**Background**

A consumer brand sells pool equipment through dealers and wants a corded robotic pool cleaner for private and small club pools. It scrubs and vacuums the floor, the walls and the waterline by itself. A contract maker will build 8,000 a year. The maker is a plastics moulder with a small metal shop and hand assembly. It has no line for welding or potting plastics.

**Goals**

- Climb from the floor up the wall, and work along the waterline.
- Travel at 13 m/min or more and steer both ways.
- Filter at least 15 m³/h.
- Let the owner empty the filter without tools.
- Let a dealer change wear parts with only a cross-head screwdriver.
- Weigh no more than 12.5 kg dry, without cable.
- Store in a space 550 x 550 mm and 600 mm high, cable apart.
- Cost no more than €260 at the factory, without supply and cable.

**Constraints**

- It runs from the brand's poolside supply, which gives 30 V DC, the most allowed in the water, and cuts out at 6 A. With 27 V arriving at the robot, it may draw 135 W in normal work.
- The brand's floating cable is 30 m long and 14 mm across, with two 1.75 mm² power cores and a data core. It arrives finished, with a straight three-pole plug whose nut is 25 mm across.
- Protection is IP68, at 5 m depth.
- Owners lift it out with 200 N on the lifting point, and haul it in with 200 N on the cable. The filter space may hold 150 N of water and dirt that hasn't drained.
- With the cleaner closed, a 12 mm test finger must not reach a turning blade.
- It lives in chlorinated or salt water up to 35 °C, and dries in full sun.

The designer's answer:

**What holds it on the wall**

The wall decides the layout. Going up, the drive must lift the robot's weight in water and overcome drag, and the grip for that exists only if something presses the robot on. Foam floats can bring the flooded weight down to about 7.5 N. I estimate the drag at 2.5 N, so the rollers must pass on 10 N.

The pump can do the pressing. Its jet leaves square to the surface: at 17.5 m³/h (4.9 l/s) through an 80 mm duct it pushes with 1000 x 0.0049² / 0.005 = 5 N. A skirt under the body, 7 mm off the surface and 0.97 m round, speeds the incoming water to 0.7 m/s. That drops the pressure by about 250 Pa, and over 0.061 m² it adds 15 N. The friction needed is then 10 / 20 = 0.5. Lifting the nose off the floor asks more, about 0.7 by my estimate, so each roller half carries a ring of PVA foam, which grips wet tile better than rubber fins.

**Two drives, one pump, one dry box**

Steering both ways needs independent sides. Four gearmotors, one for each roller half, would work, but would add two more motors, gearboxes and sets of seals to a cost held to €260. One gearmotor a side drives a toothed track that turns the front and rear roller halves together. The rollers are split in the middle so that each half follows its own track.

The pump has to move 4.9 l/s against 0.07 bar, or 0.71 m of water. At 2,800 rpm its specific speed is 2800 x √0.0049 / 0.71^0.75, about 250. That is an axial pump's duty; a centrifugal wheel would suit far less flow and more head. A three-blade impeller of 40 mm pitch runs with 0.6 mm of tip gap. It takes 0.26 N m, or 76 W, from a brushed motor, which is cheaper than a brushless one with its own bridge.

All three motors and the controller share one box of glass-filled PP. Separate housings would need cables and glands between them. The box can't be welded or potted here, so a ribbed lid closes on a 3 mm O-ring in a 2.3 mm groove, a squeeze of 23%. Sixteen screws stand outside the ring, 50 mm apart or less. At 5 m the water presses on the lid with 49 kPa x 0.092 x 0.278 m = 1,250 N, which falls on the ribs. Their stress and creep, and those of the box's flat 3 mm walls, have yet to be worked out. Each gearmotor's shaft passes two lip seals and the pump shaft one, in a brass housing that also leads the motor's heat into the water.

**Where the filter goes**

A top-loading basket would be pleasant to empty, but the outlet and pump occupy the middle of the top, and it needs moulded mesh frames and a second opening. I hang a felt bag over two wire frames on a bottom lid instead. The die-cut felt needs no mould, which serves the cost. The owner must turn the robot over to empty it.

The chassis is an open well, 226 mm long and 342 mm wide, with a tray flaring above the rollers. The motor box sits in its middle, and the bag rises on both sides of it. With 100 mm brushes, a wheelbase of 340 mm leaves about 7 mm between brush and well, and makes the robot 440 mm long.

**Track and rollers**

The gearmotor gives 0.048 N m x 56, about 2 N m after losses, at 72 rpm. The drive wheel has 16 grooves and the track wheels 24, so the rollers turn at 48 rpm with 3 N m a side. At 50 mm radius that is 15 m/min and 60 N, far more than the grip. The surplus covers seal drag, track flexing and scrubbing, which I can't calculate.

All centres are fixed, so there is no tensioner to adjust. The TPU track is moulded at 1,036 mm and fitted at 1,055 mm. The stretch gives 25 MPa x 96 mm² x 1.8%, about 45 N. Rated torque at 28 mm radius needs a difference of 71 N, which leaves 9 N on the slack side. Two guide rollers beside the drive wheel bend the track round it by at least 150 degrees. They turn on HDPE sleeves, keyed to stubs of the chassis. The wheel runs on a keyed bush in the chassis and a 6001 ball bearing on the side plate. A short loose shaft, slotted at one end and flatted at the other, takes up 0.8 mm of misalignment each way between gearbox and wheel.

The roller halves turn on a fixed 10 mm stainless axle. Standing on land, each axle takes about 26 N in its middle and sags 26 x 426³ / (48 x 193,000 x 491) = 0.4 mm.

**A handle that is also a float**

At the waterline the robot needs lift at the top, and owners need a grip. One U-shaped handle with foam-filled floats does both and swings through 136 degrees. Its pivots can be set askew, at two angles each way, so that the lift acts off the line of travel and moves the robot sideways along the wall. A sprung latch in each side plate holds the setting.

The 200 N lift isn't the worst case: up to 111 N of robot and 150 N of undrained water make 261 N. If one arm took it all, the acetal pivot stud would see about 261 x 11.3 mm / 95 mm³ = 31 MPa where its flats enter the arm. Acetal yields at about 65 MPa, but the sum lacks the sharp step there, the screw's pull and creep. They must be added before release, and the step may need a radius.

**Materials and processes**

At 8,000 a year, moulds pay for nearly every plastic piece. The shell is ASA, for the sun, with walls of about 3 mm. Sliding pieces are mostly acetal. Pads, trim and brush sleeves are moulded rubber. Axles and drive shafts are turned from 316 stainless, the motor brackets are stamped aluminium, and the bag frames are bent wire. Motors, gearboxes, seals, bearings, drain valves, connectors and screws are bought.

**Cable and leads**

The plug's 25 mm nut sets 30 mm holes in side plate and chassis, so the finished cable goes in plug first. It loops under the dome to a socket on the box lid. A toothed clamp bears on the inside of the chassis wall and takes the pull; a slit grommet closes the outer hole. The board hangs under the box lid, and the drive leads are long enough to plug in with the lid held above the box.

**Assembly and service**

The motor unit is closed and leak-tested first, then lowered onto two dowels in the chassis. The rollers are laid alongside. With the sides open, the drive bushes and the guide rollers' sleeves are pushed on by hand. Each track goes on slack, then the drive wheel, and last the guide rollers, which stretch it. Side plates, cable, dome, handle and bottom lid follow. A dealer reaches a track or brush by freeing the handle and taking off a side plate. Its inner screws are reached through the open well.

**Check against the brief**

- Climbing and waterline: to be tested. The weight in water is a small difference of large numbers. I estimate the robot at 10.7 to 11.3 kg, and that 0.6 kg could be up to 6 N. The floats must be trimmed in a tank.
- Scrubbing: to be tested. The brushes roll at travel speed, so they wipe more than they scour. If that cleans too little, they need gearing of their own.
- Speed: met by calculation, 15 m/min. Steering: to be tested. At the 4 N m peak the track's slack side goes loose and may skip. The controller holds each drive to its rated 2 N m at most, which leaves less to free a stuck roller. Once the stretched TPU has relaxed by a fifth, the slack side is loose even at 2 N m, so the limit must be found on a run-in track.
- Flow: to be tested; 17.3 m³/h, with the pump held to its share of the power, is an estimate.
- Filter without tools: met, with two finger catches.
- Screwdriver only: met for brushes, foam rings, tracks, rollers, drive wheels with their ball bearings, drive bushes and the guide rollers' sleeves; missed for the shaft seals, which are pressed in. Dealers get the motor unit as a leak-tested exchange unit, which makes a worn seal dear; the brand hasn't agreed to that yet. The drive bushes are push fits, keyed by two lugs and trapped by the drive wheels, because a dealer couldn't change pressed ones. The sleeves are keyed as well, so that they don't turn on their stubs; on bare stubs the guide rollers' wear would cost a chassis.
- Mass: met by estimate, at 10.7 to 11.3 kg against 12.5 kg.
- Storage: met, 440 mm long, about 470 mm wide and 495 mm high with the handle upright, and about 530 x 515 mm with it down.
- Power: met by the controller's limit, 5 A x 27 V = 135 W, only if its current sensing reads true. The limit must come down by the sensing error, and be tested. Without it the motors would take (4 + 2 x 0.5) A x 27 V = 135 W, the whole allowance, and the board up to 3 W more. The controller always holds the sum below 6 A. In normal work it holds it to 5 A, board included, which costs about 1% of the flow. If the drives need 1 A each, twice my estimate, the pump keeps 2.9 A and loses 10% of the flow and a fifth of the suction.
- IP68: to be tested on every unit. A failed pump seal or O-ring floods all three motors and the board. That risk stays open; a second pump seal would need a taller housing.
- Lifting, cable pull and filter load: to be tested as whole chains. The latch's seats reach 1 mm past the middle of the stud's head, so that a pull along the handle's slot can't push them down. If they ended 1.5 mm below the middle, a hard pull could cam a latch open; the handle would then change its angle but stay on. The higher seats need a stroke of 9.5 mm at the button, where the lower ones would need 7 mm.
- Test finger: met. The outlet's slots are 11 mm wide, the blades turn over 50 mm below them, and the bag closes the way in from below.
- Chlorine, salt and sun: to be tested, the brass housing above all. C360 loses zinc in such water, so a dezincification-resistant grade must replace it.
- Water at 35 °C: not shown. The pump motor's end shield would reach about 35 + 13 = 48 °C; windings and board have to be worked out.
- Cost: not costed; it must be added up against €260 before moulds are ordered. Two drives, the brushed pump motor, the single box and the felt bag serve it.
- The 7 mm skirt gap, which gives the suction, also keeps out thicker debris. I must ask the brand what size it expects.

The controller's limits alter no mould. The drives' limit can still be corrected after the trial on a run-in track, before the first delivery.

design.py (build123d, millimetres) builds the pieces and their assembly, and ends with product, the parts list, where each made piece names the folder of its shop programs. Its other words: bodies: what moves as one, the first standing still; joins: how the copies of a body hold; joints: a tree, each at 0 in the pose drawn; after: joints that move first; holds_by: the pair that keeps a setting, or hand, or load; lifted: off the floor for this move; stops: copies that meet at the end of a range; couples: gears, screws, belts and cables; rolls: how it runs on the floor; springs: their two ends; cables: drawn only; order: each copy with the way it comes from, and how far; show: about six seconds of the product at work; comes_out: pulls right out; along: threaded on before the wire is fixed; yearly: how many are made in a year; spec: the ratings, loads, sizes and flows of such a product; drives: what moves each axis; unit: two parts of one bought reducer or screw. Part 1 of 3:

FILE: design.py
"""Dolphin robotic pool cleaner.

Sizes are given in the robot's own frame: x ahead, y to its left, z away from the cleaned surface.
The whole stands a quarter turn from that, with the cable side toward +x.
"""
import functools
import math

from build123d import *


# ---- Running gear
AXLE_X, AXLE_Z, AXLE_D, AXLE_END = 170, 50, 10, 213
TRACK_Y, TRACK_W = 176, 24                      # inner edge, width
BAND, LUG_H, RIB_H, RIB_PITCH = 4, 6, 3, 11     # band, outer lugs, inner ribs
STRETCH = 1.7                                   # the track is drawn so far into every wheel: it is 2% short
WHEEL_R, WHEEL_RIBS = 40, 24
DRIVE_R, DRIVE_RIBS, DRIVE_Z = 26, 16, 142
GUIDE_R, GUIDE_X, GUIDE_Z, STUB_D = 22, 64, 114, 26
GUIDE_Y, GUIDE_W = 172, 30
STUB_SLEEVE_T, STUB_KEY_W, STUB_KEY_H = 1.5, 3, 3       # STUB_D is measured over the sleeve
WHEEL_Y, WHEEL_W = 171, 31
BUSH_D, BUSH_Y, BUSH_TEETH, KEY_W = 16, 202.3, 6, 2.4
TUBE_D, TUBE_Y, TUBE_T, TUBE_BUSH = 64, 2.2, 2.6, (12, 6)     # each roller has 3 of end float
BRUSH_R, FINS, FIN_T, SLEEVE_T, SLEEVE_Y, SLEEVE_L = 50, 16, 2, 3, 4, 164
RING_Y, RING_W = 114, 30
FLOOD_R, FLOOD_D = 21, 9
SHAFT_D, SHAFT_Y, SHAFT_L, SHAFT_FLATS, SHAFT_FLAT_L, SLOT_W, SLOT_L = 14, 156, 36, 11, 19, 5.3, 9   # drive shaft
JOURNAL_D, DRIVE_BUSH_D, DRIVE_BUSH_L = 20, 23, 6
TONGUE, SHAFT_FLOAT = 5, 0.8                    # the drive shaft floats so far each way
DRIVE_Y, BEARING_Y = 173.5, 196

# ---- Body. Rows are z, half length, half width, bow of the ends, corner radius.
WALL = 3
SILL_Z, DECK_Z, RIM_Z, DOME_Z = 15, 185, 203, 205
WELL_L, WELL_W, WELL_DRAFT = 113, 171, 0.6      # the chassis at its sill
DECK_Y, ARCH_X = 149, 100
FLARE = [(98, 111, 166, 1, 8), (135, 137, 181, 9, 16), (196, 186.5, 182.8, 24, 32), (RIM_Z, 187, 183, 24, 32)]
DOME = [(DOME_Z, 187, 183, 24, 32), (214, 182, 182.8, 24, 30), (226, 173, 182.5, 24, 27), (231, 168, 182.4, 24, 46),
        (247, 152, 181.9, 24, 32), (252, 147, 181.7, 24, 52), (266, 132, 181.3, 24, 54), (274, 120, 179.5, 23, 57),
        (279, 108, 175.5, 20, 57), (282, 91, 170, 15, 52), (284, 64, 161, 8, 40)]
CROWN_Z, CROWN_R, OUTLET_R, GRILLE_R, EAR_Y, EAR_R = 289, 88, 46, 52, 55, 14
DOME_SCREW, DOME_SEAT = (72, 154), 203          # under the pads
PAD = [(19, 175, 1), (30, 119, 12), (107, 112, 1), (96, 169, 34)]
VENT = (62, 146)
PEGS = [(40, 160), (44, 131), (93, 126)]
DOME_FLOAT_Y, DOME_FLOAT_Z = (110, 172), (212, 244)
PAD_RIBS, PAD_PITCH, PAD_SLANT = 5, 16, 11
PANEL_Y, PANEL_H, PANEL_R = 130, 2, 30          # the raised middle of each end
CABLE_D, CABLE_X, CABLE_Z, BALL_D = 14, -64, 148, 80
CABLE_HOLE = 30                                 # in side plate and chassis: plug and nut pass through
CLAMP_Y, CLAMP_L, CLAMP_T, CLAMP_PITCH = -158, 17, 3.5, 40
VALVE_X, VALVE_Z = 85, 62                       # drain valves
PLATE_SCREW = (93, 156)
STANDOFF_Y = 182

# ---- Side plate: y of each section, then the corners (x, z, radius) of its front half.
PLATE_T, PLATE_Y, FACE_Y, BOSS_Y, POCKET_Y = 2.8, 184, 212, 220, 197
PLATE = [(PLATE_Y, [(68, 262, 30), (120, 147, 12), (146, 142, 14), (185, 106, 5), (185, 33, 8)]),
         (192, [(67, 258, 30), (118, 144, 12), (145, 138, 14), (184.5, 105, 5), (184.5, 33.3, 8)]),
         (199, [(69, 246, 30), (116, 140, 12), (144, 133, 14), (184, 101, 5), (184, 33.6, 8)]),
         (206, [(76, 225, 28), (113, 134, 12), (145, 126, 14), (183.5, 94, 5), (183.5, 33.9, 8)]),
         (FACE_Y, [(86, 198, 24), (109, 126, 12), (144, 119, 14), (183, 86, 5), (183, 34.2, 8)])]
BOSS = [(202, [(115, 28, 4), (206, 28, 22), (207, 69, 22), (146, 116, 6), (115, 70, 55)]),
        (218, [(117, 29, 4), (204, 29, 20), (204, 62, 20), (149, 110, 5), (117, 67, 52)]),
        (BOSS_Y, [(119, 31, 3), (202, 31, 18), (202, 61, 18), (150, 106, 4), (119, 66, 48)])]
POCKET = [(POCKET_Y, [(68, 195, 8), (92, 231, 20), (92, 280, 4)]), (215, [(89, 180, 12), (117, 226, 24), (117, 290, 4)])]
ARCH_R, ARCH_Y = 53, 204                        # room for the wheel
FLOAT_L, FLOAT_Z, FLOAT_H = 216, 56, 36         # trim float
RIB_X, RIB_LEAN, RIB_RUNS = 11, 1.7, [(38, 104), (112, 118), (126, 172)]        # two broken ribs on the face

# ---- Handle. Rows are depth from the seam, bottom and top along the arm, half thickness.
PIVOT_Z, SKEW, RAISE, TOE = 215, 13, 22, 2      # TOE: the arms lean toward each other
SEAM, GRIP_HALF, PIN_D, SHELL_T = 220, 62, 11, 2.6
GRIP_BOTTOM, GRIP_TOP, GRIP_T = 238, 272, 17
GRIP_GROOVES = [(244.3, 6.4), (252.5, 6), (263.2, 11)]        # place and width
SHELL = [(0, 157, 280, 51), (-24, 160, 279.5, 48.5), (-52, 168, 279, 43.5), (-85, 185, 278.4, 36),
         (-118, 210, 277.9, 27), (-139, 231, 277.5, 20.5), (-149, 243.4, 277.3, GRIP_T)]
SHIELD = [(0, 0), (0.03, 0.3), (0.2, 0.62), (0.48, 0.9), (0.7, 1), (0.83, 0.97), (0.93, 0.66), (1, 0)]
SCOOP = [(0, 203, 225, 31), (-2, 196, 229.5, 30.5), (-8, 188, 232, 30), (-110, 170, 235, 24)]       # depth, bottom, top, floor
ARM = [(-17, 19, 12), (200, 22, 4)]
STRAP = [(-17, 19, 12), (160, 21.5, 300), (262, 18, 5)]
SCOOP_Z, SCOOP_SCREW, GRIP_SCREWS = -25, (219, 36), (248.5, 263.2)
GRIP_BOSS = 12
ARM_FLOOD, ARM_FLOOD_D = 25, 8                  # the handle floods and drains above its pivot
AIR_SLIT, AIR_SLIT_W, AIR_SLIT_H = (276, -14), 6, 1.2   # its air leaves by the seam at the top of each float
STUD_HEAD_D, STUD_HEAD_T, STUD_FLATS = 16, 3, 8.4
BOSS_FACE, STUD_END, STUD_HEAD = -15, -9, -26.3         # from the seam; the head clears the side plate's wall at every skew
SLOT_X, SEATS, SEAT_RISE = 45.6, (43.2, 22), 1          # the seats reach so far past the middle of the stud's head
LATCH_Y, LATCH_TRAVEL, BUTTON_W = 190.9, 9.5, 32
LEDGE_Z, LATCH_Z = 184, 201

# ---- Motor unit
BOX_X, BOX_Y, BOX_Z, FLANGE_Z, LID_Z = 45, 138, 88, 188, 190.3
FLANGE_X, FLANGE_Y, LID_RIB = 55, 148, 8
LID_ROWS, LID_END_X, LID_SCREW_OUT = (22, 72, 120), 22, 6.2     # sixteen screws, just outside the O-ring
BOX_SCREW, DOWEL, DOWEL_D, FOOT = (24, 157), (36, 157), 5, (22, 90)
MOUNT_Y, MOUNT_PITCH, MOUNT_PILOT = 127, 46, 16
BRACKET_T, BRACKET_W, BRACKET_R, BRACKET_DROP, BRACKET_SCREW, BRACKET_EAR = 2.5, 60, 3, 34, (33, 30), 6.5
BRACKET_HOLES = (MOUNT_PILOT + 0.2, 4.5, 4.2)   # for the gearbox's pilot, its screws, and the screws into the box
SEAL_D, SEAL_W, SEAL_CHAMFER, MOTOR_SHAFT = 19, 7, 0.5, 8
HOUSING_D, HOUSING_H, HOUSING_FLANGE_D, HOUSING_FLANGE_T = 40, 14, 52, 3
HOUSING_BORE, HOUSING_LEAD = MOUNT_PILOT + 0.1, (0.7, 1.5)
HOUSING_RING_Z, HOUSING_GROOVE_D, HOUSING_GROOVE_W = 7.5, 36.2, 3.4     # for an O-ring 36 x 2.5
PUMP_Z, PUMP_SCREW, LEG = LID_Z - HOUSING_FLANGE_T, 28.5, 37.5
LEG_Z, IMPELLER_Z, SHROUD_Z, SHROUD_TOP, DUCT_D, TIP_GAP = 205, 220, 221, 246, 80, 0.6
SOCKET, PLUG_H = (20, 96), 30
BOARD_L, BOARD_W, BOARD_Y, BOARD_Z, BOARD_HOLE = 92, 74, -84, LID_Z - 6, (32, 41)       # it hangs under the lid
GUARD_Z, GUARD_TOP, SACHET = 72, 112, (40, 44)

# ---- Bottom lid and bag
BOTTOM_Z, SKIRT_Z, SKIRT = 12, 7, (111, 139)
LIP_X, LIP_Y, LIP_Z = 109.7, 166.8, 40          # the lip and the chassis pinch the bag's hem all round
HEM_Z, CORD_D = 29, 4                           # the hem's elastic cord lies under the lip
INLET, INLET_L, INLET_W, INLET_Z = (58, 40), 130, 24, 28
FLAP_X, FLAP_T, FLAP_OPEN = 40, 2.4, 60
CATCH, CATCH_Z, CATCH_L, CATCH_W, CATCH_T, CATCH_TURN = (-22, 152), 21, 46, 12, 3.8, 20
FRAME_X, FRAME_Y, FRAME_Z, FRAME_R, WIRE_D = 92, 118, 168, 20, 4
FELT, BAG_SEAT, BAG_KNEE, BAG_KNEE_R, BAG_LEAN, BAG_CLIP_L = 1, GUARD_Z - 4, 42, 10, 14, 120

PILOT = {2.9: 2.3, 3.5: 2.8, 4.2: 3.4}          # cored holes for thread-forming screws
CLEAR = {2.9: 3.2, 3.5: 3.9, 4.2: 4.6}
BOTH = (1, -1)
CUT, KEEP = Mode.SUBTRACT, Mode.INTERSECT
ON_FLOOR = (Align.CENTER, Align.CENTER, Align.MIN)


def sin(degrees):
    return math.sin(math.radians(degrees))


def cos(degrees):
    return math.cos(math.radians(degrees))


def tan(degrees):
    return math.tan(math.radians(degrees))


def four(x, y):
    return [(i * x, j * y) for i in BOTH for j in BOTH]


def sideways(x, z, side=1):
    """A place on the middle plane whose own z runs outward along y."""
    return Location((x, 0, z), (-90 * side, 0, 0))


def pin(d, root, tip, draft=0.6):
    """A round boss or core pin along z, d across at its root and narrowing toward its tip."""
    way, length = Plane((0, 0, root), z_dir=(0, 0, tip - root)), abs(tip - root)
    return Solid.make_cone(d / 2, d / 2 - length * tan(draft), length, way) if draft else Solid.make_cylinder(d / 2, length, way)


def pilot(screw, mouth, end):
    """The cored hole for a thread-forming screw."""
    return pin(PILOT[screw] + 0.1, mouth, end, 0.55)


def rounded(corners, z=0, inset=0):
    """A closed outline through corners (x, y, radius), counter-clockwise, drawn in by inset."""
    points, ends = [Vector(c[0], c[1], z) for c in corners], []
    for k, point in enumerate(points):
        back, on = (points[k - 1] - point).normalized(), (points[(k + 1) % len(points)] - point).normalized()
        half, middle, convex = back.get_angle(on) / 2, (back + on).normalized(), math.copysign(1, on.cross(back).Z)
        point += middle * (convex * inset / sin(half))
        r = max(corners[k][2] - convex * inset, 0.4) if len(corners[k]) > 2 and corners[k][2] else 0
        ends.append((point + back * (r / tan(half)), point + middle * (r / sin(half) - r), point + on * (r / tan(half)), r))
    edges = []
    for (a, b, c, r), following in zip(ends, ends[1:] + ends[:1]):
        edges += [*([Edge.make_three_point_arc(a, b, c)] if r else []), Edge.make_line(c, following[0])]
    return Wire(edges)


def both_halves(half):
    """Corners of the +x half, given from the top down or the bottom up, with their mirror image."""
    half = half if half[0][1] < half[-1][1] else half[::-1]
    return half + [(-c[0], *c[1:]) for c in reversed(half)]


def prism(corners, root, tip, draft=0.6, inset=0):
    """An outline drawn along z, narrowing from root to tip."""
    return Solid.make_loft([rounded(corners, root, inset), rounded(corners, tip, inset + abs(tip - root) * tan(draft))], ruled=True)


def slab(length, width, r, root, tip, draft=0.6):
    """A rib, pad or pocket along z, narrowing from root to tip."""
    return prism(both_halves([(length / 2, -width / 2, r), (length / 2, width / 2, r)]), root, tip, draft)


def plan(z, length, width, bow, r):
    """The body seen from above: straight sides, bowed ends and round corners."""
    big = (width ** 2 + bow ** 2) / (2 * bow)
    slant = math.degrees(math.asin((width - r) / (big - r)))
    x, y = length - big + (big - r) * cos(slant), width - r
    corner = [(x + r * cos(a), y + r * sin(a)) for a in (slant, slant / 2 + 45, 90)]
    edges = []
    for s in BOTH:
        left, right = [[(s * u, s * t * v, z) for u, v in corner] for t in BOTH]
        edges += [Edge.make_three_point_arc(*right[::-1]), Edge.make_three_point_arc(right[0], (s * length, 0, z), left[0]),
                  Edge.make_three_point_arc(*left), Edge.make_line(left[2], (-left[2][0], left[2][1], z))]
    return Wire(edges)


def even(rows, count):
    """Rows at even steps, on curves that pass through the given ones and never overshoot them."""
    steps = [math.hypot(b[0] - a[0], b[1] - a[1]) for a, b in zip(rows, rows[1:])]
    rates = [[(v - u) / h for u, v in zip(a, b)] for a, b, h in zip(rows, rows[1:], steps)]
    slopes = [rates[0], *([2 * p * q / (p + q) if p * q > 0 else 0 for p, q in zip(a, b)] for a, b in zip(rates, rates[1:])), rates[-1]]
    out = []
    for i in range(count):
        s, k = i * sum(steps) / (count - 1), 0
        while k < len(steps) - 1 and s > steps[k]:
            s, k = s - steps[k], k + 1
        t, h = s / steps[k], steps[k]
        out.append([(1 + 2 * t) * (1 - t) ** 2 * a + t * (1 - t) ** 2 * h * p + t * t * (3 - 2 * t) * b + t * t * (t - 1) * h * q
                    for a, b, p, q in zip(rows[k], rows[k + 1], slopes[k], slopes[k + 1])])
    return out


def turned(profile):
    """A solid of revolution about z from its half section (r, z)."""
    return Solid.revolve(Face(Wire.make_polygon([(r, 0, z) for r, z in profile])), 360, Axis.Z)


# ================================================================ Dome, pads, outlet
@functools.cache
def dome_body(inset=0):
    """The dome as a solid; with inset, the room under it. The corner radius steps twice, which gives the terraces."""
    return Solid.make_loft([plan(z - inset, length - inset, width - inset, bow, r - inset) for z, length, width, bow, r in even(DOME, 30)])


def panels(inset=0):
    """The middle of each end swells out of the dome, between two soft creases that run down from the pads."""
    rows = even(DOME, 30)[1:-5]
    swell = [PANEL_H * (2 * sin(180 * k / (len(rows) - 1)) - 1) for k in range(len(rows))]
    return Solid.make_loft([plan(z - inset, length + more - inset, PANEL_Y - inset, bow * (PANEL_Y / width) ** 2, PANEL_R - inset)
                            for (z, length, width, bow, _), more in zip(rows, swell)])


def crown(drop=0):
    """The low mound round the outlet."""
    with BuildPart() as mound:
        with BuildSketch(Plane.XZ.shift_origin((0, 0, -drop))):
            with BuildLine():
                ThreePointArc((CROWN_R - 3, CROWN_Z - 3.5), (72, CROWN_Z - 1.2), (GRILLE_R + 2, CROWN_Z))
                Polyline((GRILLE_R + 2, CROWN_Z), (0, CROWN_Z), (0, CROWN_Z - 11), (CROWN_R + 6, CROWN_Z - 11), (CROWN_R - 3, CROWN_Z - 3.5))
            make_face()
        revolve(axis=Axis.Z)
    return mound.part


def dome_height(x, y, inset=0):
    return max(point.Z for point, _ in dome_body(inset).find_intersection_points(Axis((x, y, 0), (0, 0, 1))))


DOME_T = 2.7


def dome_well(inset=0):
    """The tube down to the chassis that a screw sits in."""
    return pin(16.6 - 2 * inset, CROWN_Z - 4, DOME_SEAT + inset, 0.8)


@functools.cache
def make_dome():
    with BuildPart() as room:
        add(dome_body(DOME_T))
        add(panels(DOME_T))
        add(crown(DOME_T))
        with Locations(*four(*DOME_SCREW)):                     # screw wells
            add(dome_well(), mode=CUT)
        with Locations((0, EAR_Y), (0, -EAR_Y)):
            add(pin(8.6, CROWN_Z - 1, CROWN_Z - 15), mode=CUT)
    with BuildPart() as dome:
        add(dome_body())
        add(panels())
        add(crown())
        with Locations(*four(*DOME_SCREW)):
            add(dome_well() & Solid.make_box(30, 30, 30, Plane((-15, -15, DOME_SEAT - 1))))
        add(room.part, mode=CUT)
        with Locations(*four(*DOME_SCREW)):
            add(dome_well(2.2), mode=CUT)
            add(pin(CLEAR[4.2], DOME_SEAT + 3, DOME_SEAT - 1, 0), mode=CUT)
        add(pin(2 * OUTLET_R + 0.6, CROWN_Z + 1, CROWN_Z - 5, 1), mode=CUT)
        with Locations((0, EAR_Y), (0, -EAR_Y)):
            add(pilot(3.5, CROWN_Z + 1, CROWN_Z - 13), mode=CUT)
        with Locations(*[place for peg in PEGS for place in four(*peg)]):    # peg holes
            add(pin(5, CROWN_Z, CROWN_Z - 25, 0), mode=CUT)
        with Locations(*four(*VENT)):                           # air vents under the pads
            add(pin(5, CROWN_Z, CROWN_Z - 25, 0), mode=CUT)
    return dome.part


@functools.cache
def make_pad():
    """A ribbed rubber bumper over a dome screw; the air under the dome leaves through its small hole."""
    first, low = 33, 250
    with BuildPart() as pad:
        with BuildSketch(Plane.XZ.offset(-100)):
            with BuildLine():
                valleys = [(first + k * PAD_PITCH, dome_height(first + k * PAD_PITCH - 40 * tan(PAD_SLANT), 140) + 3) for k in range(PAD_RIBS + 1)]
                for a, b in zip(valleys, valleys[1:]):
                    SagittaArc(a, b, 3)
                Polyline(valleys[-1], (123, valleys[-1][1] - 3), (123, low), (21, low), (21, valleys[0][1]), valleys[0])
            make_face()
        extrude(amount=90, dir=(-sin(PAD_SLANT), cos(PAD_SLANT), 0))
        add(prism([(x, y, r) for x, y, r in PAD], low + 5, CROWN_Z + 5, 1), mode=KEEP)
        with Locations((0, 0, 7)):
            add(dome_body(), mode=KEEP)
        add([dome_body(), Pos(*VENT) * pin(3.5, CROWN_Z + 5, low, 0)], mode=CUT)
        for x, y in PEGS:                                       # barbed pegs
            top, under = dome_height(x, y), min(dome_height(x + i, y + j, DOME_T) for i, j in four(2.2, 2.2))
            with Locations((x, y)):
                add(turned([(0, top + 1.5), (2.45, top + 1.5), (2.45, under), (3.2, under), (3.2, under - 0.6), (1.8, under - 4), (0, under - 4)]))
    return pad.part


@functools.cache
def make_mirrored_pad():
    with BuildPart() as pad:
        add(mirror(make_pad(), Plane.XZ, mode=Mode.PRIVATE))
    return pad.part


def make_dome_float():
    """Closed-cell foam pushed onto two screw wells. With the other floats it leaves about 7.5 N of weight in water."""
    (x, y), (inner, outer), (low, high) = DOME_SCREW, DOME_FLOAT_Y, DOME_FLOAT_Z
    with BuildPart() as foam:
        add(Pos(0, (inner + outer) / 2) * slab(2 * x + 32, outer - inner, 12, low, high, 1))
        with Locations((x, y), (-x, y)):
            add(dome_well(0.4), mode=CUT)
    return foam.part


def rim_outline(z, inset):
    _, length, width, bow, r = DOME[0]
    return Face(plan(z, length - inset, width - inset, bow, r - inset))


def make_trim():
    """A gasket between chassis and dome, with a bumper bead round each end."""
    with BuildPart() as trim:
        extrude(rim_outline(RIM_Z - 3.5, -2.6) - rim_outline(RIM_Z - 3.5, 0), amount=9, dir=(0, 0, 1))
        fillet([e for e in trim.edges().filter_by(Plane.XY) if e.distance_to(rim_outline(e.center().Z, 0)) > 1], 2)
        Box(2 * ARCH_X + 6, 400, 500, mode=CUT)
        extrude(rim_outline(RIM_Z, 0) - rim_outline(RIM_Z, 4.4), amount=DOME_Z - RIM_Z + 0.4, dir=(0, 0, 1))      # squeezed by a sixth
        extrude(rim_outline(RIM_Z - 3, 4.4) - rim_outline(RIM_Z - 3, 6), amount=5, dir=(0, 0, 1))    # inner lip
    return trim.part


def make_grille():
    """The impeller tube with its two-eared grille; z = 0 lies on the dome."""
    spokes, foot = 12, SHROUD_TOP - 4 - CROWN_Z
    with BuildPart() as grille:
        with BuildSketch():
            Circle(GRILLE_R)
            SlotCenterToCenter(2 * EAR_Y, 2 * EAR_R, rotation=90)
        extrude(amount=3)
        chamfer(grille.edges().group_by(Axis.Z)[-1], 1)
        add(turned([(0, 0), (OUTLET_R + 1, 0), (OUTLET_R + 1, 3), (OUTLET_R - 0.5, 5.5), (0, 5.5)]))
        add(pin(2 * OUTLET_R, 0, foot, 0.75))
        add(pin(DUCT_D + 6.4, foot - 1, 2.5), mode=CUT)                         # 0.2 clear round the shroud
        with BuildSketch(Plane.XY.offset(2)):
            for outside, inside in ((DUCT_D / 2 + 2, 31), (29, 18.5), (16.5, 7)):
                Circle(outside)
                Circle(inside, mode=CUT)
            with PolarLocations(0, spokes // 2, 15, 180):
                Rectangle(2 * OUTLET_R, 1.8, mode=CUT)
        extrude(amount=4, taper=1, mode=CUT)
        with PolarLocations(0, spokes // 4, 15, 180):                           # vanes under every second spoke
            add(slab(2 * OUTLET_R - 3, 1.7, 0, 2.6, -7, 1))
        with Locations((0, EAR_Y), (0, -EAR_Y)):
            add([pin(CLEAR[3.5], 2, -1, 0), pin(8, 4, 2, 1)], mode=CUT)
    return grille.part


# ================================================================ Side plates (own x = x, own y = height, own z = outward)
@functools.cache
def plate_body(inset=0):
    """The side plate as a solid; with inset, the room behind it."""
    with BuildPart() as body:
        add(Solid.make_loft([rounded(both_halves(half), y - inset, inset) for y, half in PLATE]))
        add(Solid.make_loft([rounded(both_halves(half), y - inset, -inset) for y, half in POCKET], ruled=True), mode=CUT)
        boss = Solid.make_loft([rounded(corners, y - inset, inset) for y, corners in BOSS], ruled=True)
        add([boss, boss.mirror(Plane.YZ)])
    return body.part


def wheel_arch(more=0):
    root, tip = PLATE_Y - 6, ARCH_Y + more
    return pin(2 * (ARCH_R + more) + 1, root, tip, 1) + Pos(0, -18) * slab(113 + 2 * more, 12 + 2 * more, 0, root, tip, 1)


@functools.cache
def make_side_plate():
    inner = FACE_Y - PLATE_T
    axles, stubs, screws = ([(side * x, z) for side in BOTH] for x, z in ((AXLE_X, AXLE_Z), (GUIDE_X, GUIDE_Z), PLATE_SCREW))
    with BuildPart() as plate:
        add(plate_body())
        add(plate_body(PLATE_T), mode=CUT)
        with Locations(*axles):
            add(wheel_arch(), mode=CUT)
            add(pin(16.4, BOSS_Y - 1, BUSH_Y + 3))                              # axle socket, and pointed keys for the bushing
            add([slab(KEY_W, 27, 0, BOSS_Y - 1, BUSH_Y + 5), slab(KEY_W - 0.25, 26.75, 0, BUSH_Y + 5, BUSH_Y + 3.6, 30)])
            add(turned([(0, BUSH_Y), (6.5, BUSH_Y), (6.5, BUSH_Y + 3), (AXLE_D / 2 + 0.15, BUSH_Y + 3), (AXLE_D / 2 + 0.08, AXLE_END), (2.25, AXLE_END),
                        (2.25, AXLE_END + 3), (4.8, AXLE_END + 3), (5, BOSS_Y + 1), (0, BOSS_Y + 1)]), mode=CUT)
        with Locations(*stubs):                                                 # sockets for the stubs
            add(pin(STUB_D + 4.4, inner + 1, GUIDE_Y + GUIDE_W + 0.4) - pin(STUB_D - 0.4, GUIDE_Y + GUIDE_W, inner + 2))
        with Locations((0, DRIVE_Z)):                                           # post for the 6001 bearing
            add(turned([(3.8, inner + 1), (8, inner + 1), (7.9, BEARING_Y + 8), (6, BEARING_Y + 8), (6, BEARING_Y + 0.5), (5.5, BEARING_Y), (4, BEARING_Y)]))
        with Locations(*screws):
            add(pin(8.8, inner + 1, STANDOFF_Y) - pilot(4.2, STANDOFF_Y - 1, inner + 2))
        ribs = [Pos(0, FLOAT_Z + side * (FLOAT_H / 2 + 1)) * slab(FLOAT_L - 20, 2, 0, inner + 1, inner - 12) for side in BOTH]     # round the float
        ribs += [Pos(side * (FLOAT_L / 2 + 1), FLOAT_Z) * slab(2, FLOAT_H - 10, 0, inner + 1, inner - 12) for side in BOTH]
        ribs += [Pos(side * 61.3, 213) * slab(2, 32, 0, POCKET_Y - 1, PLATE_Y + 0.5) for side in BOTH]       # latch guides
        ribs += [Pos(0, LEDGE_Z - 1.1) * slab(14, 2.4, 0, POCKET_Y + 11, PLATE_Y + 0.5, 0.5)]                 # the latch spring's ledge
        ribs += [Pos(side * 4.2, LEDGE_Z + 0.7) * slab(2, 3.6, 0, POCKET_Y + 9, PLATE_Y + 1, 0.5) for side in BOTH]
        ribs += [Pos(side * 40, 239.55) * slab(12, 2, 0, POCKET_Y - 1, PLATE_Y + 3, 0.5) for side in BOTH]    # the latch's upper stops
        ribs += [Location((side * RIB_X, RIB_RUNS[0][0]), (0, 0, -side * RIB_LEAN)) * Pos(0, (low + high) / 2 - RIB_RUNS[0][0])
                 * slab(3, high - low, 0, FACE_Y - 1, FACE_Y + 0.7, 20) for low, high in RIB_RUNS for side in BOTH]
        add(ribs)
        with BuildSketch(Plane.XY.offset(PLATE_Y - 1)):
            with Locations((0, PIVOT_Z)):
                SlotCenterToCenter(2 * SLOT_X, PIN_D + 0.6)
        extrude(amount=POCKET_Y + 2 - PLATE_Y, mode=CUT)
        with Locations((0, 253.7)):                                               # notch for the button
            add(slab(BUTTON_W + 0.6, 38.4, 0, POCKET_Y + 2, PLATE_Y - 1, 0.5), mode=CUT)
        with Locations((0, PIVOT_Z + 14)):                                      # its shallow runway down to the slot
            add(slab(BUTTON_W + 0.4, 24, 0, POCKET_Y + 1, POCKET_Y - 0.7, 3), mode=CUT)
    return plate.part


def make_cable_side_plate():
    with BuildPart() as plate:
        add(make_side_plate())
        with Locations((CABLE_X, CABLE_Z)):
            add(pin(CABLE_HOLE, FACE_Y + 1, FACE_Y - PLATE_T - 0.5, 0), mode=CUT)
    return plate.part


def button(inset=0):
    """The latch's button, which follows the ridge of the side plate."""
    corners = [(244 + inset, PLATE_Y - inset), (262.6 - inset, PLATE_Y - inset), (260 - inset, 197.4 - inset, 11 - inset), (244.4 + inset, 197.4 - inset)]
    wedge = Solid.extrude(Face(rounded(corners)), (0, 0, BUTTON_W + 4)).moved(Plane((-BUTTON_W / 2 - 2, 0, 0), x_dir=(0, 1, 0), z_dir=(1, 0, 0)).location)
    return wedge & slab(BUTTON_W - 2 * inset, 40, 0, PLATE_Y - inset, 200).moved(Location((0, 253)))


def make_latch():
    """A frame behind the slot: its lower bar has the round seats for the head of the handle's stud, and the button presses it down."""
    face, seat, bar = POCKET_Y - PLATE_T - 0.3, STUD_HEAD_D + 0.8, PIVOT_Z + SEAT_RISE
    seats = [(side * x, PIVOT_Z) for x in SEATS for side in BOTH]
    with BuildPart() as latch:
        with BuildSketch(Plane.XY.offset(LATCH_Y)):                             # frame
            add(Face(rounded(both_halves([(60, LATCH_Z, 3), (60, 238.5, 3), (14, 238.5), (14, 246)]))))
        extrude(amount=face - LATCH_Y)
        with Locations(*seats):                                                 # the seats reach in to the head of a skewed stud
            add(pin(seat + 5.2, LATCH_Y, PLATE_Y + 0.2))
        with Locations((0, bar + 8.6)):
            add(slab(2 * SEATS[0] + seat + 6, 17.2, 0, PLATE_Y, LATCH_Y) + slab(2 * SEATS[0] + seat + 0.4, 17, 1, LATCH_Y, face, 0), mode=CUT)
        with Locations(*seats):
            add(pin(seat + 0.2, PLATE_Y, face), mode=CUT)
        with Locations((58.5, 219.7), (-58.5, 219.7)):
            add(slab(2.4, 30.4, 0, LATCH_Y + 1, PLATE_Y))
        with Locations((0, LATCH_Z + 1.2)):
            add(slab(22, 2.4, 0, LATCH_Y, PLATE_Y))
        with Locations((0, 237.2)):
            add(slab(108, 2.4, 0, LATCH_Y, PLATE_Y))
        with Locations((4.2, LATCH_Z), (-4.2, LATCH_Z)):                        # spring seat
            add(slab(2, 4, 0, face, PLATE_Y + 1))
        add(button())
        add([button(2.2), Pos(0, 245) * slab(BUTTON_W - 4.6, 5, 0, PLATE_Y - 1, LATCH_Y, 0)], mode=CUT)
    return latch.part


# ================================================================ Handle (own x along the arm, own z outward from the seam)
UPRIGHT = Location((0, 0, 0), (0, -TOE, 0))      # in an arm: the frame whose z is the pivot axis


def shield(z, bottom, top, half, tilt=0, about=0):
    """The section of a float."""
    side = [(bottom + u * (top - bottom), v * half) for u, v in SHIELD]
    points = [(s, -t) for s, t in side] + side[-2:0:-1]
    return Wire([Edge.make_spline([Vector(s, t, z + tilt * (s - about)) for s, t in points], periodic=True, parameters=list(range(len(points) + 1)))])


def along_arm(half):
    return [(s, -t, r) for s, t, r in half] + half[::-1]


def scoop(inset=0):
    """The recess in the side of a float, with a screw in its end wall."""
    return Solid.make_loft([rounded([(bottom, t, 3), (top, t, 4), (top + 2, 70), (bottom - 2, 70)], SCOOP_Z + z + inset, -inset) for z, bottom, top, t in SCOOP], ruled=True)


@functools.cache
def float_body(inset=0):
    rows = [[z, bottom + 1.3 * inset, top - inset, half - 1.05 * inset] for z, bottom, top, half in even(SHELL, 9)]
    rows[0][0] = inset / 3
    rows[-1] = [(GRIP_HALF - SEAM) / cos(TOE) + inset, *rows[-1][1:], tan(TOE)]
    with BuildPart() as body:
        add(Solid.make_loft([shield(*row) for row in rows]))
        add([scoop(inset), scoop(inset).mirror(Plane.XZ)], mode=CUT)
    return body.part


def arm_half(inset=0):
    """The inner half of an arm, deepest under the float."""
    side = [(-30, inset), (-30, inset - 4), (55, inset - 4), (165, inset - 17), (210, inset - 17), (210, inset)]
    wedge = Solid.extrude(Face(Wire.make_polygon([(s, -30, z) for s, z in side])), (0, 60, 0))
    return wedge & prism(along_arm(ARM), inset, -20, 2, inset)


def pivot_boss(inset=0):
    return turned([(0, inset), (15 - inset, inset), (14.6 - inset, -7 + inset / 4), (12.8 - inset, -12 + inset / 2), (9 - inset / 2, BOSS_FACE + inset), (0, BOSS_FACE + inset)])


def stud_end(play=0):
    """The end of a pivot stud; its two flats make it turn with the arm, so that the screw stays tight."""
    return pin(PIN_D - 0.4 + play, BOSS_FACE - 0.5, STUD_END, TOE + 0.6) & slab(STUD_FLATS + play, 20, 0, BOSS_FACE - 0.5, STUD_END, TOE + 0.6)


def make_pivot_stud():
    """It runs in the side plate's slot with its head behind the wall, and stays there when the handle is unscrewed."""
    with BuildPart() as stud:
        add(pin(STUD_HEAD_D, STUD_HEAD - STUD_HEAD_T, STUD_HEAD, 0))
        add(pin(PIN_D, STUD_HEAD, BOSS_FACE - 0.5))
        add(stud_end())
        add(pilot(4.2, STUD_END, STUD_HEAD - STUD_HEAD_T), mode=CUT)
    return stud.part


@functools.cache
def shell_body(inset=0):
    return float_body(inset).fuse(arm_half(inset), pivot_boss(inset))


@functools.cache
def make_float_shell():
    s, t = SCOOP_SCREW
    with BuildPart() as shell:
        add(shell_body())
        add(shell_body(SHELL_T), mode=CUT)
        with Locations((ARM_FLOOD, 0)):
            add(pin(ARM_FLOOD_D, 0, BOSS_FACE, 0), mode=CUT)
        add([pin(15.6, BOSS_FACE + 1, STUD_END + 2.6, 2), pin(10.4, STUD_END, 0)])       # socket for the pivot stud
        with Locations(UPRIGHT):
            add([stud_end(0.15), pin(CLEAR[4.2] + 0.9, STUD_END - 0.5, 0.5, TOE + 0.6)], mode=CUT)
        with Locations((s, t), (s, -t)):
            add(pin(8, SCOOP_Z + 1, -8))
            add(pin(CLEAR[3.5] + 0.2, -7, SCOOP_Z - 1), mode=CUT)
        end = GRIP_HALF - SEAM                                                  # ribbed bosses lead the grip's screws into the walls
        ribs = [Pos(s, 0) * slab(2.8, 60, 0, end + 1, end + GRIP_BOSS - 1, TOE + 0.6) for s in GRIP_SCREWS]
        ribs += [Pos(GRIP_SCREWS[0], 0) * slab(60, 2.8, 0, end + 1, end + GRIP_BOSS - 1, TOE + 0.6)]
        add([UPRIGHT * rib & float_body(SHELL_T / 2) for rib in ribs])
        with Locations(*[UPRIGHT * Pos(s, 0) for s in GRIP_SCREWS]):
            add(pin(9.2, end + 1, end + GRIP_BOSS, TOE + 0.6))
            add(pin(CLEAR[3.5] + 1.2, end - 0.5, end + GRIP_BOSS + 0.5, TOE + 0.6), mode=CUT)
    return shell.part


@functools.cache
def cover_body(inset=0):
    _, bottom, top, half = SHELL[0]
    steps = [(-inset / 3, 0, 0), (4 - inset / 2, 0.5, 0.035), (6.5 - inset * 0.8, 2.5, 0.06), (8 - inset, 7, 0.068)]
    with BuildPart() as body:
        add(Solid.make_loft([shield(z, bottom + step + inset, top - step - inset, half - step - inset, tilt, bottom) for z, step, tilt in steps]))
        add(Solid.make_loft([rounded(along_arm(STRAP), z, step + inset) for z, step in ((-inset, 0), (14 - inset / 2, 0.8), (16 - inset, 2.4))], ruled=True))
    return body.part


def air_slit():
    """A notch in the cover's rim, which opens into the room beside the foam."""
    return Pos(*AIR_SLIT) * slab(4 * SHELL_T, AIR_SLIT_W, 0, -1, AIR_SLIT_H, 5)


@functools.cache
def make_arm_cover():
    with BuildPart() as cover:
        add(cover_body())
        add(air_slit(), mode=CUT)
        add(cover_body(SHELL_T), mode=CUT)
        add([Pos(s, 0) * slab(2, 80, 0, 16, -0.2) & cover_body(SHELL_T / 2) for s in (195, 245)])      # ribs that hold the foam
        add(pin(14.6, 15, 0, 1))
        with Locations(UPRIGHT):
            add([pin(9.8, 17, 3, TOE + 0.6), pin(CLEAR[4.2] + 0.3, 4, -1, TOE + 0.6)], mode=CUT)
        with Locations(SCOOP_SCREW, (SCOOP_SCREW[0], -SCOOP_SCREW[1])):
            add(pin(7.4, 10.5, -8))
            add(pilot(3.5, -9, 9), mode=CUT)
    return cover.part


def foam_pockets():
    """Room in the foam for the cover's screws."""
    s, t = SCOOP_SCREW
    return [Pos(s, side * (t + 12)) * slab(70, 48, 4, 0, SCOOP_Z - 10, 1) for side in BOTH]


def make_handle_foam():
    """Closed-cell foam that fills a float."""
    with BuildPart() as foam:
        add(float_body(SHELL_T + 0.3))
        with Locations((200, 0, -0.2)):
            Box(200, 200, 132, align=(Align.CENTER, Align.CENTER, Align.MAX), mode=KEEP)
        add(foam_pockets(), mode=CUT)
    return foam.part


def make_grip():
    """Own x along the arms, own y across the body, own z through the ribs."""
    with BuildPart() as grip:
        with BuildSketch(Plane.XZ):
            add(Face(shield(0, GRIP_BOTTOM, GRIP_TOP, GRIP_T)))
        extrude(amount=GRIP_HALF, both=True)
        add([Pos(s, 0) * slab(width, 2 * GRIP_HALF - 6, 0, side * 18, side * 1.4, 1.5) for s, width in GRIP_GROOVES for side in BOTH], mode=CUT)
        add([Pos(GRIP_TOP - 2, 0) * slab(8, 2 * GRIP_HALF - 6, 0, side * 18, side * 11.5, 1.5) for side in BOTH], mode=CUT)      # a land on the top rib
        with Locations(*[sideways(s, 0, side) for s in GRIP_SCREWS for side in BOTH]):
            add(pin(6.8, GRIP_HALF - 1, GRIP_HALF - 17, 0))
            add(pilot(3.5, GRIP_HALF, GRIP_HALF - 15), mode=CUT)
    return grip.part


# ================================================================ Chassis
def well(length, width, r, z0, z1, lean):
    """The open box between the rollers. Its sides lean in; its ends lean out by lean."""
    return Solid.make_loft([rounded(both_halves([(length + (z - SILL_Z) * tan(lean), side * (width - (z - SILL_Z) * tan(WELL_DRAFT)), r) for side in (-1, 1)]), z)
                            for z in (z0, z1)], ruled=True)


def wall_y(z):
    """The outer face of a side wall at height z."""
    return WELL_W - (z - SILL_Z) * tan(WELL_DRAFT)


def flare(inset=0):
    """The tray that spreads over the rollers up to the dome's rim."""
    rows = [(z + inset * (z == RIM_Z), length - 1.2 * inset, width - inset, bow, r - inset) for z, length, width, bow, r in FLARE]
    return Solid.make_loft([plan(*row) for row in rows], ruled=True)


def between_arches(inset, top):
    """What the tray leaves out between the two wheel arches."""
    return Pos(0, 0, 90) * slab(2 * (ARCH_X + inset + 1), 420, 0, 0, top - 90)


CLAMP_SCREWS = [(CABLE_X + side * CLAMP_PITCH / 2, CLAMP_Y) for side in BOTH]


def make_chassis():
    under = DECK_Z - WALL
    sides = lambda x, z: [sideways(i * x, z, j) for i, j in four(1, 1)]
    with BuildPart() as chassis:
        add(flare())
        with Locations(*[sideways(0, under - 60, side) for side in BOTH]):
            add(slab(2 * ARCH_X, 120.5, 0, 190, 160), mode=CUT)
        add(well(WELL_L, WELL_W, 4, SILL_Z, DECK_Z - 1, 0.5))
        add(flare(WALL) - between_arches(WALL, DECK_Z), mode=CUT)
        add(well(WELL_L - 2.2, WELL_W - WALL, 1.5, SILL_Z - 1, under, -0.5), mode=CUT)
        with Locations((0, 0, DECK_Z)):                                         # the motor unit goes in here
            Box(2 * ARCH_X + 12, 2 * DECK_Y, 2 * WALL + 1, mode=CUT)
            Box(32, 2 * (wall_y(under) - WALL) - 0.4, 2 * WALL + 1, mode=CUT)
        with Locations(*four(*BOX_SCREW)):
            add(pin(9.4, under, under - 12))
            add(pilot(4.2, DECK_Z + 1, under - 13), mode=CUT)
        with Locations(*[(DOWEL[0], side * DOWEL[1], DECK_Z) for side in BOTH]):        # two dowels place the motor unit
            add(turned([(0, 0), (DOWEL_D / 2, 0), (DOWEL_D / 2, 3), (DOWEL_D / 2 - 0.8, 5), (0, 5)]))
        with Locations(*four(*DOME_SCREW)):
            add(pin(9.4, DECK_Z, DOME_SEAT) - pilot(4.2, DOME_SEAT, DECK_Z))
        with Locations(*sides(GUIDE_X, GUIDE_Z)):                               # stubs for the guide rollers
            root = wall_y(GUIDE_Z) - 1
            r, shoulder, tip = STUB_D / 2 - STUB_SLEEVE_T - 0.1, GUIDE_Y - 0.3, FACE_Y - 5
            add(Rot(0, 0, 90) * turned([(r - 2.9, root), (STUB_D / 2 + 2, root), (STUB_D / 2 + 2, shoulder), (r, shoulder), (r - 0.35, tip - 1.5), (r - 1.2, tip), (r - 2.5, tip)]))
            add([Pos(side * (r + 0.1), 0) * slab(2.4, STUB_KEY_W, 0, shoulder - 1, shoulder + STUB_KEY_H) for side in BOTH])     # keys for the sleeve
        with Locations(*sides(*PLATE_SCREW)):
            add(pin(9.6, wall_y(PLATE_SCREW[1]) - 1, STANDOFF_Y))
            add(pin(CLEAR[4.2] + 0.2, STANDOFF_Y + 1, WELL_W - 6), mode=CUT)
        with Locations(*[sideways(0, DRIVE_Z, side) for side in BOTH]):         # seat of the drive wheel's bush
            add(pin(DRIVE_BUSH_D + 6, wall_y(DRIVE_Z) - 1, DRIVE_Y - 1.5))
            add([Pos(0, side * 13.4) * slab(KEY_W, 1.6, 0, DRIVE_Y - 2.5, DRIVE_Y + 0.5) for side in BOTH])     # lugs that keep the bush from turning
            add(pin(DRIVE_BUSH_D + 0.2, DRIVE_Y - 1.5, WELL_W - 6, 0.55), mode=CUT)
        with Locations(*sides(VALVE_X, VALVE_Z)):                               # drains
            add(drain_windows(), mode=CUT)
        with Locations(*[sideways(side * 15.5, CATCH_Z + CATCH_T / 2 + 0.5, side) for side in BOTH]):       # windows for the lid's catches
            add(slab(28, CATCH_T + 1.1, 0, WELL_W + 1, WELL_W - 4, 0.6), mode=CUT)
        with Locations(sideways(CABLE_X, CABLE_Z, -1)):
            add(pin(CABLE_HOLE, WELL_W + 1, WELL_W - 6, 0), mode=CUT)
        with Locations(*CLAMP_SCREWS):                                          # posts for the cable clamp, tied to deck and wall
            foot = CABLE_Z + CLAMP_T
            add([pin(8.2, under, foot), Pos(0, -5.5) * slab(2.8, 9, 0, under, foot + 0.5)])
            add([pilot(3.5, foot, foot + 16), pin(3.6, DECK_Z, foot + 15)], mode=CUT)
    return chassis.part


def drain_windows():
    with BuildPart() as windows:
        with BuildSketch(Plane.XY.offset(WELL_W - 5)):
            Circle(14)
            Circle(5.5, mode=CUT)
            with PolarLocations(10, 5, 90):
                Rectangle(12, 3, mode=CUT)
            Circle(2)
        extrude(amount=6)
    return windows.part


def make_trim_float():
    """Foam behind a side plate; its ends stand off the drain valves."""
    depth = WELL_W + 0.2 - (FACE_Y - PLATE_T)
    with BuildPart() as foam:
        add(slab(FLOAT_L + 0.6, FLOAT_H + 0.6, 5, 0, depth, 1))
        with Locations(*[(side * (VALVE_X + 10), 0) for side in BOTH]):
            add(slab(64, 2 * FLOAT_H, 0, depth - 1, depth + 7, 5), mode=CUT)
    return foam.part


# ================================================================ Tracks and rollers (own z across the body, outward)
END_LINE, DRIVE_LINE, GUIDE_LINE = (r + BAND / 2 - STRETCH for r in (WHEEL_R, DRIVE_R, GUIDE_R + LUG_H))
PULLEYS = [(AXLE_X, AXLE_Z, END_LINE), (GUIDE_X, GUIDE_Z, -GUIDE_LINE), (0, DRIVE_Z, DRIVE_LINE), (-GUIDE_X, GUIDE_Z, -GUIDE_LINE), (-AXLE_X, AXLE_Z, END_LINE)]


def track_runs():
    """For each pulley: the track's heading as it arrives, the angle it wraps, the length of track before it, and the straight after it."""
    legs = [(b[0] - a[0], b[1] - a[1], b[2] - a[2]) for a, b in zip(PULLEYS, PULLEYS[1:] + PULLEYS[:1])]
    headings = [math.degrees(math.atan2(dz, dx) - math.asin(dr / math.hypot(dx, dz))) for dx, dz, dr in legs]
    runs, length = [], 0
    for k, ((_, _, r), (dx, dz, dr)) in enumerate(zip(PULLEYS, legs)):
        wrap = math.copysign((headings[k] - headings[k - 1]) * math.copysign(1, r) % 360, r)
        runs.append((headings[k - 1], wrap, length, math.sqrt(dx * dx + dz * dz - dr * dr)))
        length += r * math.radians(wrap) + runs[-1][3]
    return runs, length


RUNS, TRACK_LENGTH = track_runs()               # as moulded, 1036
FITTED_LENGTH = TRACK_LENGTH + STRETCH * sum(math.radians(abs(run[1])) for run in RUNS)        # 1055
TRACK_RIBS = 2 * round(FITTED_LENGTH / RIB_PITCH / 2)


def on_pulley(k, heading, out=0):
    x, z, r = PULLEYS[k]
    return Vector(x + (r + out) * sin(heading), z - (r + out) * cos(heading))


def on_track(s):
    """The place s along the track's middle line: x ahead, y toward the inside."""
    k = max(k for k, run in enumerate(RUNS) if run[2] <= s)
    heading, wrap, start, _ = RUNS[k]
    turn = min(math.degrees((s - start) / PULLEYS[k][2]), wrap, key=abs)
    return Location(on_pulley(k, heading + turn), (0, 0, heading + turn)) * Pos(s - start - PULLEYS[k][2] * math.radians(turn), 0)


def meshed(k):
    """The angle at which wheel k has a groove under one of the track's ribs."""
    heading, wrap, start, _ = RUNS[k]
    r, pitch = PULLEYS[k][2], TRACK_LENGTH / TRACK_RIBS
    return heading - 90 + math.degrees((round((start + r * math.radians(wrap / 2)) / pitch) * pitch - start) / r)


def track_line(out):
    edges = []
    for k, (heading, wrap, _, _) in enumerate(RUNS):
        edges += [Edge.make_three_point_arc(*[on_pulley(k, heading + wrap * part, out) for part in (0, 0.5, 1)]),
                  Edge.make_line(on_pulley(k, heading + wrap, out), on_pulley((k + 1) % len(RUNS), heading + wrap, out))]
    return Face(Wire(edges))


def make_track():
    """Polyether TPU of 90 Shore A (25 MPa), moulded 2% short. The guide rollers stretch it to 45 N, so that 9 N stay on the slack side
    at the rated torque."""
    pitch = TRACK_LENGTH / TRACK_RIBS
    with BuildPart() as track:
        with BuildSketch():
            add(track_line(BAND / 2))
            add(track_line(-BAND / 2), mode=CUT)
            with Locations(*[on_track(k * pitch) for k in range(TRACK_RIBS)]):                  # ribs
                Polygon((-2.8, 1), (2.8, 1), (1.5, BAND / 2 + RIB_H), (-1.5, BAND / 2 + RIB_H), align=None)
            with Locations(*[on_track(k * pitch) for k in range(0, TRACK_RIBS, 2)]):
                Polygon((-1.7, -BAND / 2 - LUG_H), (1.7, -BAND / 2 - LUG_H), (3.2, -1), (-3.2, -1), align=None)
        extrude(amount=TRACK_W)
    return track.part


def groove(r, mouth, end):
    """A groove for one of the track's ribs; its mouth flares to lead the rib in."""
    flanks = [(r - RIB_H - 0.4, -1.85), (r + 1, -3.4), (r + 1, 3.4), (r - RIB_H - 0.4, 1.85)]
    lead = mouth + math.copysign(2, end - mouth)
    return Solid.make_loft([rounded(flanks, mouth, -0.8), rounded(flanks, lead), rounded(flanks, end, abs(end - lead) * tan(0.5))], ruled=True)


def tooth_core(r, mouth, end):
    """Hollows a wheel's tooth from inside the rim."""
    return prism([(r - RIB_H - 3.4, -1.7), (r - RIB_H, -0.8), (r - RIB_H, 0.8), (r - RIB_H - 3.4, 1.7)], mouth, end, 0.5)


TUBE_L, TUBE_DRAFT, DOG_W, DOG_L = WHEEL_Y - TUBE_Y, 0.55, 3, 7


def tube_d(y):
    return TUBE_D - 2 * (WHEEL_Y - y) * tan(TUBE_DRAFT)


def make_track_wheel():
    bore, web = TUBE_D - 2 * TUBE_T + 0.08, 3
    with BuildPart() as wheel:
        Cylinder(WHEEL_R + 5, web, align=ON_FLOOR)
        add(turned([(WHEEL_R - RIB_H - 2.6, web), (WHEEL_R, web), (WHEEL_R - 0.25, WHEEL_W - 2), (WHEEL_R - 1.2, WHEEL_W), (WHEEL_R - RIB_H - 2.3, WHEEL_W)]))
        with PolarLocations(0, WHEEL_RIBS):
            add([groove(WHEEL_R, WHEEL_W, web), Rot(0, 0, 180 / WHEEL_RIBS) * tooth_core(WHEEL_R, WHEEL_W, web)], mode=CUT)
        add(pin(BUSH_D + 6.4, web, WHEEL_W))
        with PolarLocations(22.5, 6):
            add(slab(26, 2.2, 0, web, WHEEL_W - 6))
        add(pin(bore, 0, -14, TUBE_DRAFT) - pin(bore - 5, -14, 0, 0.5))                        # spigot for the tube
        with PolarLocations(bore / 2 + 0.6, 4, 45):                                             # dogs that turn the tube
            add(slab(3.4, DOG_W, 0, 0, -DOG_L, 1))
        add(pin(BUSH_D + 0.4, WHEEL_W, 0), mode=CUT)
        with PolarLocations(FLOOD_R, 6, 30):                                                    # the roller floods and drains here
            add(pin(FLOOD_D, web, 0, 1), mode=CUT)
    return wheel.part


def make_bushing():
    """The wheel runs on it. A crown of pointed teeth finds the side plate's keys at any angle, and is deeper than the roller's end float."""
    def gap(r):
        mouth = r * tan(180 / BUSH_TEETH - 2.5)
        half = [(KEY_W / 2 + 0.15, 3), (KEY_W / 2 + 0.25, 7), (mouth, 11), (mouth, 12)]
        return Wire.make_polygon([(y, r, z) for y, z in half] + [(-y, r, z) for y, z in reversed(half)])

    with BuildPart() as bushing:
        add(turned([(0, 0), (13, 0), (12.8, 11), (10.7, 11), (10.5, 3), (0, 3)]))
        add(pin(BUSH_D, 0, -30, 0.5))
        add(pin(AXLE_D + 0.75, 3, -30, 0.5), mode=CUT)
        with PolarLocations(0, BUSH_TEETH):
            add(Solid.make_loft([gap(8), gap(14)], ruled=True), mode=CUT)
    return bushing.part

def tube_keys(more=0):
    """The keys that turn the brush."""
    ends = [rounded(both_halves([(tube_d(y) / 2 + 1 + more, -width / 2 - more), (tube_d(y) / 2 + 1 + more, width / 2 + more)]), y - TUBE_Y)
            for y, width in ((WHEEL_Y, 5.2), (TUBE_Y, 2.2))]
    return Solid.make_loft(ends, ruled=True)


def tube_notches():
    """The wheel's dogs lie in them."""
    return [Rot(0, 0, 45 + 90 * k) * Pos(TUBE_D / 2 - 1, 0) * slab(8, DOG_W + 0.2, 0, TUBE_L, TUBE_L - DOG_L - 0.5, 1) for k in range(4)]


def make_roller_tube():
    """Carries the brush."""
    with BuildPart() as tube:
        add(pin(TUBE_D, TUBE_L, 0, TUBE_DRAFT))
        add(tube_keys())
        add(pin(TUBE_D - 2 * TUBE_T, TUBE_L, TUBE_T, TUBE_DRAFT), mode=CUT)
        add(pin(TUBE_BUSH[0] + 5, TUBE_T, TUBE_BUSH[1] + 2))
        add([pin(TUBE_BUSH[0] - 0.02, 0, TUBE_BUSH[1], 0.55), pin(AXLE_D + 0.8, 0, TUBE_BUSH[1] + 2)], mode=CUT)
        add(tube_notches(), mode=CUT)
        with PolarLocations(FLOOD_R, 6):
            add(pin(FLOOD_D, TUBE_T, 0, 1), mode=CUT)
    return tube.part


def make_brush_sleeve():
    """Slit fins with small cross fins, and a bare band for the climbing ring; z = 0 at the tube's closed end."""
    start, end, band = SLEEVE_Y - TUBE_Y, SLEEVE_Y + SLEEVE_L - TUBE_Y, RING_Y - TUBE_Y
    bore, root = tube_d(SLEEVE_Y + SLEEVE_L) - 1.3, TUBE_D / 2
    cells = [(a + (b - a) * k / n, (b - a) / n) for a, b, n in ((start, band, 7), (band + RING_W, end, 2)) for k in range(n)]
    with BuildPart() as fin:
        with BuildSketch(Plane.XZ):
            for a, b in ((start, band), (band + RING_W, end)):
                Polygon((root, a), (BRUSH_R, a), (BRUSH_R, b), (root, b), align=None)
            with Locations(*[(BRUSH_R, z) for z, _ in cells if z not in (start, band + RING_W)]):
                Rectangle(16, 1.4, mode=CUT)
        extrude(amount=FIN_T / 2, both=True)
        with BuildSketch(*[Plane.XY.offset(z + length / 2) for z, length in cells]):
            Polygon((root, 0), (BRUSH_R - 1, 0), (BRUSH_R - 1, 1.6), (root - 1, 8), align=None)
        extrude(amount=0.8, both=True)
    with BuildPart() as sleeve:
        add(pin(bore + 2 * SLEEVE_T, end, start, TUBE_DRAFT))
        with PolarLocations(0, FINS):
            add(fin.part)
        add(pin(bore, end, start, TUBE_DRAFT) + tube_keys(0.05), mode=CUT)
    return sleeve.part


RING_BORE = 66


def make_climbing_ring():
    with BuildPart() as ring:
        with BuildSketch():
            Circle(BRUSH_R)
            Circle(RING_BORE / 2, mode=CUT)
        extrude(amount=RING_W)
    return ring.part


AXLE_TAP, AXLE_DRILL, AXLE_CHAMFER = 9, 13, 0.5


def make_axle():
    """It stands still between the side plates."""
    with BuildPart() as axle:
        Cylinder(AXLE_D / 2, 2 * AXLE_END)
        chamfer(axle.edges().filter_by(GeomType.CIRCLE), AXLE_CHAMFER)
        with Locations(Location((0, 0, AXLE_END)), Location((0, 0, -AXLE_END), (180, 0, 0))):      # M4
            add(turned([(0, 0), (2, 0), (2, -AXLE_TAP), (1.65, -AXLE_TAP), (1.65, 1 - AXLE_DRILL), (0, -AXLE_DRILL)]), mode=CUT)
    return axle.part


def make_guide_roller():
    """Two tubes on a web."""
    middle, bore = GUIDE_W / 2, STUB_D / 2 + 0.2
    half = [(bore, 0), (bore + 0.15, middle), (bore + 2.3, middle), (bore + 2.5, 1.2), (GUIDE_R - 2.5, 1.2), (GUIDE_R - 2.3, middle), (GUIDE_R - 1.3, middle),
            (GUIDE_R - 0.15, middle - 2), (GUIDE_R, 0)]
    with BuildPart() as roller:
        with BuildSketch(Plane.XZ):
            Polygon(*[(r, middle - z) for r, z in half], *[(r, middle + z) for r, z in half[-2:0:-1]], align=None)
        revolve(axis=Axis.Z)
    return roller.part


def make_guide_sleeve():
    """The guide roller runs on it, so that the chassis doesn't wear. Its notches straddle the stub's keys; z = 0 on the stub's shoulder."""
    r, bore, length = STUB_D / 2, STUB_D / 2 - STUB_SLEEVE_T, FACE_Y - PLATE_T - 0.4 - (GUIDE_Y - 0.3)
    with BuildPart() as sleeve:
        add(Rot(0, 0, 90) * turned([(bore, 0), (r, 0), (r - 0.37, length - 1.2), (r - 1.1, length), (bore - 0.38, length)]))
        add(slab(STUB_D + 2, STUB_KEY_W + 0.4, 0, -0.5, STUB_KEY_H + 0.4), mode=CUT)
    return sleeve.part


BEARING_SEAT, BEARING_W = 27.94, 8


def hub_reliefs():
    """They keep the drive wheel's hub thin beside the flats."""
    top, floor = BEARING_Y - DRIVE_Y, 2.6
    return pin(JOURNAL_D + 2.9, top, floor, 0.8) - slab(SHAFT_FLATS + 7, 30, 0, floor, top)


def make_drive_wheel(bore=BEARING_SEAT):
    """It runs on a journal in the chassis and a 6001 bearing on the side plate; the drive shaft slides across its socket."""
    seat, flange, web = BEARING_Y - DRIVE_Y, TRACK_Y + TRACK_W + 0.6 - DRIVE_Y, SHAFT_Y + SHAFT_L + 0.3 - DRIVE_Y
    mouth, journal, rim, room = seat + BEARING_W, JOURNAL_D / 2, DRIVE_R - RIB_H - 2.4, SHAFT_D + 2 * SHAFT_FLOAT + 0.3
    with BuildPart() as wheel:
        with BuildSketch(Plane.XZ):
            Polygon((0, -7), (journal - 0.6, -7), (journal - 0.06, -6), (journal, 0), (journal + 1, 0), (journal + 1.2, web), (rim - 0.2, web), (rim, 0), (DRIVE_R - 1.2, 0),
                    (DRIVE_R - 0.25, 2), (DRIVE_R, flange), (DRIVE_R + 6, flange), (DRIVE_R + 6, flange + 2.5), (rim, flange + 2.5), (rim - 0.2, web + 2.5), (16.6, web + 2.5),
                    (16.4, mouth), (bore / 2 + 0.5, mouth), (bore / 2, mouth - 0.5), (bore / 2, seat), (11.5, seat), (11.5, web + 2.5), (0, web + 2.5), align=None)
        revolve(axis=Axis.Z)
        with PolarLocations(0, DRIVE_RIBS):
            add([groove(DRIVE_R, 0, flange), Rot(0, 0, 180 / DRIVE_RIBS) * tooth_core(DRIVE_R - 0.4, 0, web)], mode=CUT)
        with Locations(*[Rot(0, 0, turn) * Pos(15.5, 0) for turn in (60, 120, 240, 300)]):
            add(slab(11, 2.2, 0, web, 3, 0.5))
        add(hub_reliefs(), mode=CUT)
        add(pin(room + 0.12, -7, web, 0.5) & (slab(SHAFT_FLATS + 0.4, 20, 0, 0, web, 0.5) + slab(20, 20, 0, -7, 0.5, 0)), mode=CUT)
    return wheel.part


SHAFT_CHAMFER = 0.5


def make_drive_shaft():
    """The loose middle of an Oldham coupling: its slot slides on the gearmotor's tongue, and its flats, square to that, in the drive wheel."""
    with BuildPart() as shaft:
        Cylinder(SHAFT_D / 2, SHAFT_L, align=ON_FLOOR)
        chamfer(shaft.edges().filter_by(GeomType.CIRCLE), SHAFT_CHAMFER)
        Box(SHAFT_D + 2, SLOT_W, SLOT_L, align=ON_FLOOR, mode=CUT)
        with Locations(*[(side * (SHAFT_FLATS / 2 + 2), 0, SHAFT_L - SHAFT_FLAT_L) for side in BOTH]):
            Box(4, SHAFT_D, SHAFT_FLAT_L, align=ON_FLOOR, mode=CUT)
    return shaft.part


# ================================================================ Motor unit
def box_ring(out, root, tip, draft=0.6):
    """The motor box's outline at its rim, made larger by out."""
    return slab(2 * (BOX_X + out), 2 * (BOX_Y + out), 13 + out, root, tip, draft)


def box_body(inset=0):
    return box_ring(-inset, LID_Z, BOX_Z + inset, 1)


MOUNT_HOLES = four(MOUNT_PITCH / 2, MOUNT_PITCH / 2)
LID_TOP, BRACKET_Z = LID_Z + WALL, DRIVE_Z - BRACKET_DROP - BRACKET_T
BRACKET_SCREWS = four(BRACKET_SCREW[0], MOUNT_Y - BRACKET_SCREW[1])
# Where the lid's screws stand, each with its x pointing away from the box.
LID_SCREWS = ([Location((i * (BOX_X + LID_SCREW_OUT), j * y), (0, 0, 90 - 90 * i)) for y in LID_ROWS for i, j in four(1, 1)]
              + [Location((i * LID_END_X, j * (BOX_Y + LID_SCREW_OUT)), (0, 0, 90 * j)) for i, j in four(1, 1)])
